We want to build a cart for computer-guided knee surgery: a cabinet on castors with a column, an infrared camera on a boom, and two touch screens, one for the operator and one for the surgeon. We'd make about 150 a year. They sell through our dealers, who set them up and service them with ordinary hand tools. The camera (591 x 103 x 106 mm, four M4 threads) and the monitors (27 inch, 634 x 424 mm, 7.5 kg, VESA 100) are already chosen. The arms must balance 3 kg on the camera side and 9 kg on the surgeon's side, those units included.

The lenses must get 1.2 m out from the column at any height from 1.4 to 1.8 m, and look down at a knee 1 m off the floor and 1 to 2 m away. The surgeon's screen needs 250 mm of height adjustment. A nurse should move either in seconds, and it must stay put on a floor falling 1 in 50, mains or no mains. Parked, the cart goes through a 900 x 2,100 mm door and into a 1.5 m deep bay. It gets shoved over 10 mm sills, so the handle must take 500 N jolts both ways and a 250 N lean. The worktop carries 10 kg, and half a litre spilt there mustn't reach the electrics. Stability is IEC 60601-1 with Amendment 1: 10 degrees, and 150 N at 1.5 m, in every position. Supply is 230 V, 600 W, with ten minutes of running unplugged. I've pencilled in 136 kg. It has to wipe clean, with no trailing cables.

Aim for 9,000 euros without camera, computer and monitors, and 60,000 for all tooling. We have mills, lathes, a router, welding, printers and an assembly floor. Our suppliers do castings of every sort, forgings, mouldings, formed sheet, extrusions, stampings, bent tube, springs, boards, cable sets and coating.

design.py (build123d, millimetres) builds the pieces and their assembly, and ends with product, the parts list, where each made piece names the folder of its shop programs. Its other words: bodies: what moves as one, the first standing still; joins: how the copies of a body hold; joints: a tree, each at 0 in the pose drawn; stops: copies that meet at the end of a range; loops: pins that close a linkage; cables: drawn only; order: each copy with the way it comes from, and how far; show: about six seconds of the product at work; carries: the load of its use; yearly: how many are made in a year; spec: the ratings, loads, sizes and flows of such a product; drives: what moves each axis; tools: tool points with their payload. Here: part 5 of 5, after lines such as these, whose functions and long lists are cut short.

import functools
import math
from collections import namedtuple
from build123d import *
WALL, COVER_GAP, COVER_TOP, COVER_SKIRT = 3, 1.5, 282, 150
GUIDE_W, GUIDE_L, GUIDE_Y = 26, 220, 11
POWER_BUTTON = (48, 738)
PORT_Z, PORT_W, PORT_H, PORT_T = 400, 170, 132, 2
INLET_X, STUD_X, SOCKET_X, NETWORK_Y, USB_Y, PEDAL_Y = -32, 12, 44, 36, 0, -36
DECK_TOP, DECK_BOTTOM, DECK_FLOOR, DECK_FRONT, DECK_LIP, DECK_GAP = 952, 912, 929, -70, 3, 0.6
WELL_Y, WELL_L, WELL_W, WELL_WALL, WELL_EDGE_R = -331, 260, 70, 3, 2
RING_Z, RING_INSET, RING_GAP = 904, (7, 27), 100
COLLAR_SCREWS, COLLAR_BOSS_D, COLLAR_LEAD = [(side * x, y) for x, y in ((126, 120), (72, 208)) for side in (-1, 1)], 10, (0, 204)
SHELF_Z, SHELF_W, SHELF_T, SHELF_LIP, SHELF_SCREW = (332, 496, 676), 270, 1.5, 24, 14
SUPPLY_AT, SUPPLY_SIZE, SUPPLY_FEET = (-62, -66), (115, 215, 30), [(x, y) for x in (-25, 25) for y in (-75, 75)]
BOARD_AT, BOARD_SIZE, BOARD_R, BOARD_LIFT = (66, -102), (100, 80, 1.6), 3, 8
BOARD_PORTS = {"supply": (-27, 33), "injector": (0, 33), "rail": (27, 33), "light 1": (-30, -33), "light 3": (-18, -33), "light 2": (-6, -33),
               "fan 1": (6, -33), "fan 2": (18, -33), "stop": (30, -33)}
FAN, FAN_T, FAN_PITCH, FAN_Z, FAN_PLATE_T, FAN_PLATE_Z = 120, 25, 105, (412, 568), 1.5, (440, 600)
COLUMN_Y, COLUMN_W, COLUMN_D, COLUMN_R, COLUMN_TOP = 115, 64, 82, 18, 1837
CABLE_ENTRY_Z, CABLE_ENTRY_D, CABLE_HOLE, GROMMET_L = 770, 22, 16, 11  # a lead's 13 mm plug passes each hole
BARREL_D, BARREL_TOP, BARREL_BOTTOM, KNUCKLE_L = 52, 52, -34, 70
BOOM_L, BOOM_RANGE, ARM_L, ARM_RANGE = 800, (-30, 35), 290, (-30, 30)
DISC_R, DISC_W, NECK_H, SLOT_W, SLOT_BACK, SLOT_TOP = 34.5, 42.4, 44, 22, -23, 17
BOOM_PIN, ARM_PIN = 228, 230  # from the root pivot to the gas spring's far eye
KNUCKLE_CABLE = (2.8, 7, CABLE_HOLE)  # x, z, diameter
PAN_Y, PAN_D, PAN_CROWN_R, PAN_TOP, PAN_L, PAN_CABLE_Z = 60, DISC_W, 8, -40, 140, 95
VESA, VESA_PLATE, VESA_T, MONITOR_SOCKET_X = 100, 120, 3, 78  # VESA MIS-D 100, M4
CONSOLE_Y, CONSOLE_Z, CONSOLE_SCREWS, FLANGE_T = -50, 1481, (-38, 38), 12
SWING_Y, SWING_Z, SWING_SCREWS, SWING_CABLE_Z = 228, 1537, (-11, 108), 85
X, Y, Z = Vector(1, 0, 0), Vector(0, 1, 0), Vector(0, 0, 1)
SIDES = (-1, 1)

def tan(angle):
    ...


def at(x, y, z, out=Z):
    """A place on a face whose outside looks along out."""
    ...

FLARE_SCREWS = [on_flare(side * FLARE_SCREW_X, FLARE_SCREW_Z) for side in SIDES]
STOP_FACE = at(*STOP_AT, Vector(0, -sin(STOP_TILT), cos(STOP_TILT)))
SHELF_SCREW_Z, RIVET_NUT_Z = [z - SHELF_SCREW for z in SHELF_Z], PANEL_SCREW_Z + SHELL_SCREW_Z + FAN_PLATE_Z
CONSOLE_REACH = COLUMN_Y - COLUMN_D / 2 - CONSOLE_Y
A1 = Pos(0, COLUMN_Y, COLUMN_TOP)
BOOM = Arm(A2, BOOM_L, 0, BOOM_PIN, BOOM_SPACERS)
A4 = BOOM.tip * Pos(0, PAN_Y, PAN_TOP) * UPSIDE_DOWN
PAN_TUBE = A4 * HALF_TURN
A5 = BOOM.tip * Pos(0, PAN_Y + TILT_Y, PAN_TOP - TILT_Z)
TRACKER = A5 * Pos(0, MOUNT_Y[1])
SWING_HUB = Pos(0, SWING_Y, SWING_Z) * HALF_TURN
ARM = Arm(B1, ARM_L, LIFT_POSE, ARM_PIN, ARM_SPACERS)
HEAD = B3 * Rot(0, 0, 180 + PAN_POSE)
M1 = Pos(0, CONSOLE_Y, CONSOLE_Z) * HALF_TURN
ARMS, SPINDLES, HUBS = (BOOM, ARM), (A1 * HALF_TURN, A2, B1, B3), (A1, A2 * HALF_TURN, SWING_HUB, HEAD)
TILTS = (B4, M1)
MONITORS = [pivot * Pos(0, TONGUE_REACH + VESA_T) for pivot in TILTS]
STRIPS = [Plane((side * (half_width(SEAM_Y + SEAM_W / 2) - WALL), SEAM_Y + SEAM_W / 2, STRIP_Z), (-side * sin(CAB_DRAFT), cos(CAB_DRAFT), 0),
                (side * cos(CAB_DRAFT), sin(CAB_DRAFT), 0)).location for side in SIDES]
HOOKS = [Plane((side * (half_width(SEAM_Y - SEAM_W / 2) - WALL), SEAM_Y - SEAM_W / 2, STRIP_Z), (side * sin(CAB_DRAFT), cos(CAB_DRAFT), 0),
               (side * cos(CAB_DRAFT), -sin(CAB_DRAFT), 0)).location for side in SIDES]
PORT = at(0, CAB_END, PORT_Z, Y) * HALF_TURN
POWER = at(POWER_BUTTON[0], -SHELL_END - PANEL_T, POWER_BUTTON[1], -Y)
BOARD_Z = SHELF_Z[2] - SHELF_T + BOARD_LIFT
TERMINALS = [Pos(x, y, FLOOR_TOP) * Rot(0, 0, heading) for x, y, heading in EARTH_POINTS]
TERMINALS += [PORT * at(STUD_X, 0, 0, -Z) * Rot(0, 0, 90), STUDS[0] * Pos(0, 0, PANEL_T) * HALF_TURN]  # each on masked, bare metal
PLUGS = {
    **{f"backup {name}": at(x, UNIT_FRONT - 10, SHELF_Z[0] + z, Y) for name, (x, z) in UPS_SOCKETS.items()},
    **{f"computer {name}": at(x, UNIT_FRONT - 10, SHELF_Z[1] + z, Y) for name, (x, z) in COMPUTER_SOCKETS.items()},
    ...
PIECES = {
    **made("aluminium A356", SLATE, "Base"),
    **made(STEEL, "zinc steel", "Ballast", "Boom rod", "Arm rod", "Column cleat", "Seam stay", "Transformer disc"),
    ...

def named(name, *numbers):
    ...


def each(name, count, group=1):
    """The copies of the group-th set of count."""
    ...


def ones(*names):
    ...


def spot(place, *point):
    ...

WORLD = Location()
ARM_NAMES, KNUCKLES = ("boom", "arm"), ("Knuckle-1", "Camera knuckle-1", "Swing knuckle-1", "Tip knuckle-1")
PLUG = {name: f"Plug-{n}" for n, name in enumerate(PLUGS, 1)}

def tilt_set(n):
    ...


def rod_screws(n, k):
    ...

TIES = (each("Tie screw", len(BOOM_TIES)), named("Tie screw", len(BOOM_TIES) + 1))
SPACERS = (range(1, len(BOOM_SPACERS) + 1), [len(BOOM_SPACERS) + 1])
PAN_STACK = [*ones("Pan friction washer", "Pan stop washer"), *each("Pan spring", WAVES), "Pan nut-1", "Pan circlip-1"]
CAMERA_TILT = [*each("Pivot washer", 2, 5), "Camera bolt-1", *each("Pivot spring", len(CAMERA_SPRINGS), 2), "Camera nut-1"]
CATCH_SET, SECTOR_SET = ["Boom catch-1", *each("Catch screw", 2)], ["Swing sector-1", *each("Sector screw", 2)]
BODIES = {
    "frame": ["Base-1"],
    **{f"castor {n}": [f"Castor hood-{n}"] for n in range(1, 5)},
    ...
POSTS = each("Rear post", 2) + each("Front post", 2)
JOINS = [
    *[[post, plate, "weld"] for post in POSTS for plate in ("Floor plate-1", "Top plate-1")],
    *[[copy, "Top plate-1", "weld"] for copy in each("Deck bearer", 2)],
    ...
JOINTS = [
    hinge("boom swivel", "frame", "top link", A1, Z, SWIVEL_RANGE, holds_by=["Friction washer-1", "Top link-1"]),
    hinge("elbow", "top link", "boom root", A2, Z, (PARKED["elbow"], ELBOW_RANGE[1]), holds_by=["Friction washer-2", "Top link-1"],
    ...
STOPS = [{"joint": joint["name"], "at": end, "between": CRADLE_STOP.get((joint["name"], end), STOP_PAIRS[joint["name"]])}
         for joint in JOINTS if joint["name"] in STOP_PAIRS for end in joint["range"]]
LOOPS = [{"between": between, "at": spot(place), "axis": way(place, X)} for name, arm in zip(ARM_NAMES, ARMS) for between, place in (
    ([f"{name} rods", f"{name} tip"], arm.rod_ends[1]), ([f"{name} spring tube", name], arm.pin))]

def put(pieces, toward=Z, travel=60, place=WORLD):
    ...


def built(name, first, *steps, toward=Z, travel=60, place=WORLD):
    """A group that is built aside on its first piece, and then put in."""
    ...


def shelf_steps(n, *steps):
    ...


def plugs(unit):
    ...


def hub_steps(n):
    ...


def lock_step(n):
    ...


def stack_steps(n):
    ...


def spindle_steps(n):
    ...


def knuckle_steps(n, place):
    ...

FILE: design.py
def arm_steps(n, *tip_steps):
    """The linkage is built first and laid into the left half."""
    # The arm is closed on its top stop with the anchor wound down, where the pins lie 1.6 mm further apart than the free spring is long.
    # The load screw then tensions the spring, and slackens it again before the arm is opened. The lead goes in before the load screw.
    name, title, arm = ARM_NAMES[n - 1], ARM_NAMES[n - 1].capitalize(), ARMS[n - 1]
    left, right = (lambda piece: each(piece, 4, n)[::2]), (lambda piece: each(piece, 4, n)[1::2])
    spacers = [put(named("Rod spacer", *SPACERS[n - 1]), X, 20, arm.root), put(rod_screws(n, 1), -X, 20, arm.root)]
    rods = [built(f"{name} rod {k}", f"{title} rod-{k}", put(named("Rod bush", 4 * n - 4 + k, 4 * n - 2 + k), -side * X, 10, arm.root), *more,
                  toward=side * X, travel=60, place=arm.root) for k, side, more in zip((1, 2), SIDES, (spacers, []))]
    linkage = [
        *knuckle_steps(2 * n - 1, arm.root), *spindle_steps(n + 1), put(f"Load screw-{n}", Z, 80), put(f"Load nut-{n}", -Z),
        *built(f"{name} spring", f"Anchor-{n}", put(ones(f"{title} spring rod", f"{title} spring tube"), Y, 30, arm.spring),
               put(f"Anchor pin-{n}", X, 30, arm.root), toward=-Z, travel=40),
        *rods[0], *built(f"{name} tip", KNUCKLES[2 * n - 1], *knuckle_steps(2 * n, arm.root), *tip_steps, toward=X, travel=20, place=arm.root),
        *rods[1],
        put(rod_screws(n, 2), X, 20, arm.root),
    ]
    brake = ("Pivot shim", "Pivot spring", "Brake plate")
    inward = lambda pieces, travel=70: put(pieces, X, travel, arm.root)
    return [
        f"{title} left half-1", inward(left("Brake pin")), inward(f"Spring pin-{n}"), inward(each("Pivot shaft", 2, n)),
        put(left("Pivot cap"), -X, 20, arm.root), put(left("Pivot screw"), -X, 30, arm.root),
        *[inward(left(piece)) for piece in brake],
        *built(f"{name} linkage", KNUCKLES[2 * n - 2], *linkage, toward=X, travel=70, place=arm.root),
        *built(f"{name} right half", f"{title} right half-1", inward(right("Brake pin")),
               *[put(right(piece), -X, 40, arm.root) for piece in brake], toward=X, travel=70, place=arm.root),
        inward(TIES[n - 1]), inward(right("Pivot cap")), inward(right("Pivot screw")),
        *([inward(CATCH_SET[0]), inward(CATCH_SET[1:])] if n == 1 else []),
    ]


def tilt_steps(pivot, left, right, bolt, *stack):
    return [put([left, right], Z, 60, pivot), put(bolt, -X, 80, pivot), *[put(copy, X, 30, pivot) for copy in stack]]


def monitor_steps(n):
    pivot = TILTS[n - 1]
    return [put(f"Tilt bracket-{n}", Y, 60, pivot), *tilt_steps(pivot, *tilt_set(n)), put([f"Monitor-{n}", f"Screen-{n}"], Y, 60, pivot),
            put(each("Monitor screw", 4, n), -Y, 14, pivot),
            put(PLUG[("arm monitor", "console monitor")[n - 1]], -Y, 18, pivot)]


ORDER = [
    {"put": ["Base-1"]},
    *[put([f"Castor {part}-{n}" for part in ("stem", "hood", "wheels", "pedal")] + each("Castor tyre", 2, n), -Z) for n in range(1, 5)],
    put("Ballast-1", -Z), put(each("Ballast screw", 4), -Z), put(each("Cover standoff", 4)), put("Base cover-1", Z, 150),
    put(each("Cover washer", 4)), put(each("Cover screw", 4)),
    *built(
        "core", "Floor plate-1", put(POSTS), put("Top plate-1"), put(each("Deck bearer", 2)), put(each("Rivet nut", 2 * len(RIVET_NUT_Z)), -Y),
        put("Transformer mat-1", X, 260), put("Transformer-1", X, 260),
        *[{"put": [f"Transformer {part}-1"], "path": [[0, 0, 100], [260, 0, 0]]} for part in ("pad", "disc", "screw")],
        put(each("Ring terminal", 3)), put(each("Earth washer", 3)), put(each("Earth screw", 3)),
        *shelf_steps(1, put("Backup supply-1"), put(each("Unit screw", 4, 1), -Z), put(plugs("backup"), Y, 14)),
        *shelf_steps(2, put("Computer-1"), put(each("Unit screw", 4, 2), -Z), put(plugs("computer"), Y, 14)),
        *shelf_steps(3, put(each("Board standoff", 4), -Z), put("DC supply-1"), put(each("Supply screw", 4), -Z), put("Injector-1"),
                     put(each("Unit screw", 2, 5), -Z),
                     put(PLUG["injector out"]), put([PLUG["injector power"], PLUG["injector in"]], Y), put("Control board-1"),
                     put(each("Board screw", 4))),
        *built("fans", "Fan plate-1", *[put([f"Fan frame-{n}", f"Fan rotor-{n}"], Y) for n in (1, 2)], put(each("Fan screw", 8), -Y),
               put(each("Lock nut M4", 8), Y), put("Fan duct-1", -Y), toward=-Y), put("Column grommet-2"),
        put(each("Fan plate screw", 4), -Y), put("Column-1", Z, 660), put(each("Column foot screw", 4), -Z), put("Column grommet-1", -Y, 20),
        *[step for n, side in ((1, 1), (2, -1))
          for step in (put(f"Column cleat-{n}", side * Y, 40), put(f"Cleat screw-{2 * n - 1}", -Z, 20), put(f"Cleat screw-{2 * n}", side * Y, 20))],
        travel=100),
    put(each("Frame screw", 4), -Z),
    put(each("Spacer", 4)),
    *built("top", "Deck-1", put(each("Insert M6", 6), -Z), *built("well", "Handle well-1", put(each("Well insert", 2), Z, 20, FLARE_SCREWS[0])),
           put("Terrace-1"), put("Terrace seal-1", -Z), travel=1000),
    put(each("Deck screw", 6), -Z, 85), {"put": ["Column seal-1"], "in_place": "wound"},
    *built("collar", "Collar-1", put(each("Insert M4", 4), -Z), put("Collar light-1"), put("Light ring-1"),
           put(["Stop body-1", "Stop head-1"], Z, 40, STOP_FACE), put("Button nut-2", -Z, 30, STOP_FACE), travel=1000),
    *[{"put": [copy], "path": [[0, 0, -40], [side * 100, 0, 0]]} for copy, side in zip(each("Collar screw", 2), SIDES)],
    put(each("Collar screw", 2, 2), -Z, 40),
    *built(
        "front", "Front shell-1", put(each("Front block", 4), -Y), put(each("Insert M5", 4), -Y),
        *[step for n, strip in enumerate(STRIPS, 1)
          for step in built(f"strip {n}", f"Seam strip-{n}", put(f"Side light-{n}", Z, 20, strip), put(f"Light guide-{n}", Z, 20, strip), toward=-Z,
                            travel=20, place=strip)],
        *built("port", "Port plate-1", put("Mains inlet-1", Y), put(each("Inlet screw", 2), Y), put(each("Inlet nut", 2), -Y),
               put("Earth stud-1", Y), put("Ring terminal-4", -Y), put("Earth washer-4", -Y), put("Stud nut-1", -Y),
               put(ones("Network socket", "USB socket", "Pedal socket"), Y), put([*each("Socket nut", 2), "Button nut-3"], -Y), toward=Y),
        put(each("Port screw", 4), Y), put(each("Lock nut M4", 4, 3), -Y), toward=Y, travel=200),
    *[{"put": each("Front screw", 2, n), "path": [[0, -45, 0], [side * 40, 0, 0], [0, -600, 0]]} for n, side in zip((1, 2), SIDES)],
    *built("rear", "Rear shell-1", put(each("Rear block", 4), Y), put(each("Panel sleeve", 4) + each("Shell sleeve", 4), Y),
           *[put(f"Seam hook-{n}", -Z, 20, hook) for n, hook in enumerate(HOOKS, 1)], toward=-Y, travel=340),
    put(each("Shell screw", 4), -Y), *[put(each(f"Flare {part}", 2), Z, 30, FLARE_SCREWS[0]) for part in ("washer", "screw")], put("Air filter-1", -Y),
    *built("panel", "Service panel-1", put(each("Panel stud", 3), -Y), put("Ring terminal-5", Y), put("Earth washer-5", Y), put("Stud nut-2", Y),
           put("Power button-1", -Y), put("Button nut-1", Y), toward=-Y), put(each("Panel screw", 4), -Y),
    *built("cap", "Column cap-1", *spindle_steps(1), lock_step(1)), put(each("Cap screw", 4)),
    *built("cradle", "Boom cradle-1", lock_step(2), toward=-Z), put(each("Bracket screw", 2, 3), Y, 30),
    *built("link", "Top link-1", *hub_steps(1), *hub_steps(2), put("Lock bush-1", -Z, 20), travel=90), *stack_steps(1),
    *built("boom", *arm_steps(1, put("Pan spindle-1", -Z), put("Pan cross screw-1", -Y, 30, A4)), toward=-Z, travel=90), *stack_steps(2),
    put("Link lid-1"), put(each("Lid screw", 4)),
    *built("pan tube", "Pan tube-1", put("Pan flanged bush-1"), put("Pan plain bush-1", -Z, 120), put("Pan stop pin-1", Y, 20),
           put("Cable grommet-2", Y, 20), toward=-Z, travel=90), *[put(copy, -Z, 90) for copy in PAN_STACK],
           *built("pan plug", "Pan plug-1", put("Pan plug ring-1", Z, 20), toward=-Z),
    *built("camera", "Camera mount-1", put("Thrust pin-1", X, 20), {"put": ["Thrust sleeve-1"], "path": [[-12, 0, 0], [0, -40, 0]]},
           *built("grip", "Grip-1", put(each("Insert M6", 2, 4)), put("Grip plate-1"), put(each("Grip screw", 2)), toward=-Z),
           put(each("Grip plate screw", 2), -Z, 25),
           put(["Tracker-1", *each("Tracker window", 2)], Y), put(each("Tracker screw", 4), -Y), put(PLUG["tracker"], -Y), toward=Y),
    *tilt_steps(A5, *CAMERA_TILT),
    *built("swing bracket", "Swing bracket-1", *hub_steps(3), toward=Y), put(each("Bracket screw", 2), Y, 30),
    put("Lock block-1", Y), put(each("Bracket screw", 2, 4), Y, 30),
    *built("arm", *arm_steps(2, *spindle_steps(4)), toward=-Z, travel=90), *stack_steps(3), put("Hub lid-1"), put(each("Lid screw", 2, 3)),
    put("Swing sector-1", X, 100), put(each("Sector screw", 2), -Z), lock_step(3),
    *built("pan head", "Pan head-1", *hub_steps(4), put("Cable grommet-3", Y, 20, HEAD), travel=90), *stack_steps(4),
    put("Hub lid-2"), put(each("Lid screw", 2, 4)), *monitor_steps(1),
    *built("console bracket", "Console bracket-1", put("Cable grommet-1", Y, 40), toward=-Y), put(each("Bracket screw", 2, 2), -Y, 30),
    *monitor_steps(2),
]

# ---- Cables
# In the cabinet they are tied to the posts and shelves every 150 mm; the ties are not drawn
# The monitors' USB-C leads are bought finished, and pass their ways with the plug on. The tracker's RJ45 is crimped on after threading.


def cable(d, *runs, finish="black rubber"):
    """Each run is a body, a place and corners there; the cable rounds every corner."""
    bodies, points = zip(*[(body, Vector(spot(place, *point))) for body, place, *more in runs for point in more])
    legs = [b - a for a, b in zip(points, points[1:])]
    wanted = [0] + [4.5 * d * tan(a.get_angle(b) / 2) + 1 for a, b in zip(legs, legs[1:])] + [0]
    room = [min(1, 0.96 * leg.length / (a + b or 1)) for leg, a, b in zip(legs, wanted, wanted[1:])]
    through = [(bodies[0], points[0], legs[0])]
    for k in range(1, len(legs)):
        reach = wanted[k] * min(room[k - 1], room[k])
        through += [(bodies[k], points[k] - legs[k - 1].normalized() * reach, legs[k - 1]),
                    (bodies[k], points[k] + legs[k].normalized() * reach, legs[k])]
    through.append((bodies[-1], points[-1], legs[-1]))
    return {"d": d, "finish": finish, "through": [[body, [round(v, 2) for v in point], [round(v, 4) for v in leg.normalized()]]
            for body, point, leg in through]}


def inside(*points):
    return ("frame", WORLD, *points)


def plug_end(name, straight, body="frame"):
    return (body, PLUGS[name], (0, 0, 24), (0, 0, 24 + straight))


def lug_end(n, straight=14):
    return ("frame", TERMINALS[n], (20, 0, 2.6), (20 + straight, 0, 2.6))


def board_end(name, straight=40):
    return ("frame", Pos(*BOARD_AT, BOARD_Z + BOARD_SIZE[2]) * Pos(BOARD_PORTS[name]), (0, 0, 0), (0, 0, straight))


def supply_end(n, straight=30):
    return ("frame", Pos(SUPPLY_AT[0] + 9.5 * (n - 5), SUPPLY_AT[1] + SUPPLY_SIZE[1] / 2 - 3, SHELF_Z[2] + 15), (0, 0, 0), (0, straight, 0))


def socket_end(y, straight):
    return ("frame", PORT * at(SOCKET_X, y, PORT_T - 22, -Z), (0, 0, 0), (0, 0, straight))


def to(run):
    """The same run, as a cable's far end."""
    return (*run[:2], *run[:1:-1])

def column_way(x, *points):
    """In at the column's rear under the deck, and up."""
    return ("frame", Pos(x, COLUMN_Y, CABLE_ENTRY_Z), (0, -75, 0), (0, 0, 0), *points)


def knuckle_way(body, place):
    """From the spindle's bore through the neck, and over the pivot."""
    x, z = (4 + SLOT_W / 2) / 2, KNUCKLE_CABLE[1]  # between the load screw and the slot's wall
    return (body, place, (x - 3, -KNUCKLE_L - 6, BARREL_TOP), (x - 1, -KNUCKLE_L - 6, z), (x, -24, z), (x, -3, 10.5), (x, 12, 10.5))


def hub_way(body, place, leaves=88):
    """Out of the spindle's top and into the hub's bay."""
    return (body, place, (0, -6, 45), (0, -6, 88), (0, 26, leaves))


def arm_way(name, arm, length, pin, leaves):
    """Along the arm's upper corner, past the gas spring."""
    return (name, arm.bar, (8, 34, 8), (13, 70, 10), (13, pin - 28, 10), (leaves, length - 46, 9))


UP_FRONT = (-100, 150)  # the shelves' left window, for the mains
WIRES = {"mains": (7, "black rubber"), "earth": (3, "green plastic"), "power": (4.5, "grey plastic"),
         "data": (5, "#d9d9dc plastic")}  # mains has three cores, power two


def wire(kind, *runs):
    return cable(WIRES[kind][0], *runs, finish=WIRES[kind][1])


def twin(*runs):
    """A red and a black lead, side by side."""
    aside = lambda point, heading, side: [round(v, 2) for v in Vector(point) + Vector(heading).cross(Vector(1, 2, 3)).normalized() * 0.9 * side]
    return [{"d": 1.6, "finish": finish, "through": [[body, aside(point, heading, side), heading]
            for body, point, heading in cable(3, *runs)["through"]]}
            for side, finish in zip(SIDES, ("red plastic", "black plastic"))]


def side_light_leads(n):
    side = SIDES[n - 1]
    return twin(board_end(f"light {n}", 50 + 6 * n), inside((side * 150, -60, 740), (side * 160, 130, 720), (side * 160, 130, 630)),
                ("frame", STRIPS[n - 1], (GUIDE_Y, 0, -30), (GUIDE_Y, 0, -WALL)))


CABLES = [
    wire("mains", ("frame", PORT, (INLET_X, -15, PORT_T - 32), (INLET_X, -15, -60)),
         inside((98, 150, 385), (98, 150, 290), (110, 40, 250), (60, -10, 250))),
    wire("mains", inside((-60, -10, 250), (-100, 30, 250), (-100, 120, 250), (-100, 120, 330)), to(plug_end("backup in", 40))),
    wire("mains", plug_end("backup computer", 40), to(plug_end("computer mains", 40))),
    wire("mains", plug_end("backup supply", 80), inside((*UP_FRONT, 470), (*UP_FRONT, 691)), to(supply_end(2, 60))),
    wire("earth", ("frame", PORT, (INLET_X, -11, PORT_T - 32), (INLET_X, -11, -46)), inside((68, 160, 372), (68, 160, 290), (125, 150, 250)),
         to(lug_end(0, 30))),
    wire("earth", lug_end(3, 20), inside((0, 186, 360), (56, 176, 356), (78, 132, 352), (78, 132, 290), (70, 92, 250)), to(lug_end(1, 30))),
    wire("earth", lug_end(4, 20), inside((-100, -190, 700), (-160, -170, 700), (-160, -170, 310), (-136, -180, 300), (-136, -184, 250)),
         to(lug_end(2, 30))),
    wire("power", supply_end(8, 24), inside((-20, 62, 740), (BOARD_AT[0] - 27, -10, 740)), to(board_end("supply", 50))),
    wire("power", board_end("injector", 60), inside((96, 20, 744), (56, 112, 744)), to(plug_end("injector power", 30))),
    wire("power", board_end("rail", 50), inside((112, 40, 734), (104, 100, 734), (104, 100, 640)), to(plug_end("computer rail", 24))),
    wire("data", plug_end("computer injector", 50), to(plug_end("injector in", 50))),
    wire("data", plug_end("computer network", 60), inside((84, 132, 456), (60, 178, 456), (10, 178, 456)), to(socket_end(NETWORK_Y, 42))),
    wire("data", plug_end("computer usb", 50), inside((-64, 122, PORT_Z + USB_Y)), to(socket_end(USB_Y, 40))),
    wire("data", plug_end("computer pedal", 92), inside((-70, 164, 410), (-90, 164, PORT_Z + PEDAL_Y)), to(socket_end(PEDAL_Y, 24))),
    wire("data", plug_end("backup signal", 32), to(plug_end("computer signal", 32))),
    *twin(plug_end("backup button", 20), inside((144, 92, 400), (144, -150, 738), (POWER_BUTTON[0], -190, POWER_BUTTON[1])),
          ("frame", POWER, (0, 0, -22))),
    *twin(board_end("stop", 110), inside((27, 51, 820), (27, 51, 886)), ("frame", STOP_FACE, (0, 0, -44), (0, 0, -30))),
    *[lead for n, z in enumerate(FAN_Z, 1) for lead in twin(board_end(f"fan {n}", 24 + 6 * n),
            inside((146 + 6 * n, -170, 720), (146 + 6 * n, -191, z), (80, -191, z), (FAN / 2, -206, z + 40)))],
    *side_light_leads(1), *side_light_leads(2),
    *twin(board_end("light 3", 100), inside((30, 58, 810), (30, 58, 890), (56, 72, 890), (50, 190, 884), (*COLLAR_LEAD, 884), (*COLLAR_LEAD, RING_Z))),
    wire("data", plug_end("injector out", 54), column_way(6, (0, 0, 1030)), hub_way("top link", A1),
         ("top link", A1, (0, 70, 88), (14, 105, 48), (-14, 145, 48), (0, 180, 88)), to(hub_way("top link", HUBS[1])),
         knuckle_way("boom root", BOOM.root), arm_way("boom", BOOM, BOOM_L, BOOM_PIN, 3),
         ("boom tip", BOOM.tip, (0, -12, 9), (0, PAN_Y + 2, 10), (0, PAN_Y, PAN_TOP - 20)),
         ("pan tube", PAN_TUBE, (0, -1, 60), (0, -2, PAN_CABLE_Z)),
         ("pan tube", A5, (0, 9, 23), (44, 4, 23)), ("camera", A5, (44, 8, 76), (0, 13, 76)),  # one open turn, of R20, takes up the tilt
         to(plug_end("tracker", 41, "camera"))),
    wire("data", plug_end("computer console", 30), inside((-76, 102, 730), (-50, 30, CABLE_ENTRY_Z)),
         column_way(-6, (0, 0, CONSOLE_Z - CABLE_ENTRY_Z)),
         ("frame", M1, (0, -CONSOLE_REACH + 6, 0), (0, -50, 0), (0, -50, 54), (MONITOR_SOCKET_X, -44, 60)),
         to(plug_end("console monitor", 44, "console monitor"))),
    wire("data", plug_end("computer arm", 44), inside((-64, 116, 716), (-44, 20, CABLE_ENTRY_Z)),
         column_way(0, (0, 8, SWING_Z + SWING_CABLE_Z - CABLE_ENTRY_Z)),
         ("frame", SWING_HUB, (0, 40, SWING_CABLE_Z), (0, -6, SWING_CABLE_Z), (0, -6, 45)), knuckle_way("arm root", ARM.root),
         arm_way("arm", ARM, ARM_L, ARM_PIN, 3),
         ("arm tip", ARM.tip, (0, -12, 9), (0, 12, 9), (0, KNUCKLE_L, -4), (0, KNUCKLE_L - 6, BARREL_TOP)), hub_way("pan head", HEAD, SWING_CABLE_Z),
         ("pan head", HEAD, (0, 64, SWING_CABLE_Z), (MONITOR_SOCKET_X, 42, 88)),  # a loop; the socket lies level with the tilt's pivot
         to(plug_end("arm monitor", 44, "arm monitor"))),
]

product = {
    "name": "Knee navigation cart",
    "yearly": 150,
    "pieces": PIECES,
    "bodies": BODIES,
    "joins": JOINS,
    "drives": [],  # every axis is moved by hand and held by friction
    "joints": JOINTS,
    "stops": STOPS,
    "loops": LOOPS,
    # 230 V 3 A: inlet with switch and two fuses, isolating transformer, backup supply; from there the computer and the 24 V supply.
    # Earth: inlet, port plate with its equipotential stud, and service panel, each to a screw of its own in the floor plate.
    # The cased units are earthed by their mains leads; column and arms carry 48 V at most.
    # 24 V 8 A: supply to the control board, where each branch has a fuse. 1.1 A: two fans (0.35 A) and three light strips (0.2 A).
    # Behind the board's relay, 2 A: the injector (1.3 A), which feeds the tracker 48 V on its Ethernet lead; 6.3 A: the
    # computer's display rail (4 A), which feeds each monitor 20 V on its USB-C lead.
    # 0.25 A: the relay's coil, through the stop button's closed contact.
    # The power button works the backup supply's remote input. A press switches its outlets on; the next shuts the computer down over the
    # signal lead, and then cuts outlets and inverter; held for 5 s it cuts them at once. That lead also reports power cut and low battery.
    # Input: both touch screens, and the sockets for a foot switch and for USB on the port plate, each with a lead to the computer.
    "cables": CABLES,
    "order": ORDER,
    # The payloads are the most that each arm balances, with its tracker or monitor, not on top of them
    "tools": [{"on": "Camera mount-1", "at": spot(TRACKER, 0, 50, 0), "payload_kg": 3},
              {"on": "Tilt bracket-1", "at": spot(MONITORS[0], 0, 25, 0), "payload_kg": 9}],
    "carries": [{"on": ["Deck-1"], "newtons": 100}],
    "show": [
        {"move": {"boom swivel": -50, "elbow": 75, "boom lift": 22}, "seconds": 1.6},
        {"move": {"camera pan": -45, "camera tilt": -40}, "seconds": 1.1},
        {"move": {"monitor swing": -95, "arm lift": 28, "monitor pan": 35}, "seconds": 1.6},
        {"move": {"monitor tilt": -10, "console tilt": 10}, "seconds": 0.7},
        {"light": True, "seconds": 1},
    ],
    "spec": {
        "grams": 136000,
        "volts": 230,
        "watts": 600,
        # What the handle must bear: the jolt as the cart is rolled over a 10 mm sill, both ways, and a lean
        "loads": [{"on": "Deck-1", "newtons": newtons, "way": toward, "at": [0, WELL_Y - WELL_W / 2 - 15, DECK_TOP]}
                  for newtons, toward in ((500, [0, 1, 0]), (500, [0, -1, 0]), (250, [0, 0, -1]))],
        "mates": [["Tilt bracket-1", "VESA 100"], ["Tilt bracket-2", "VESA 100"]],
    },
}
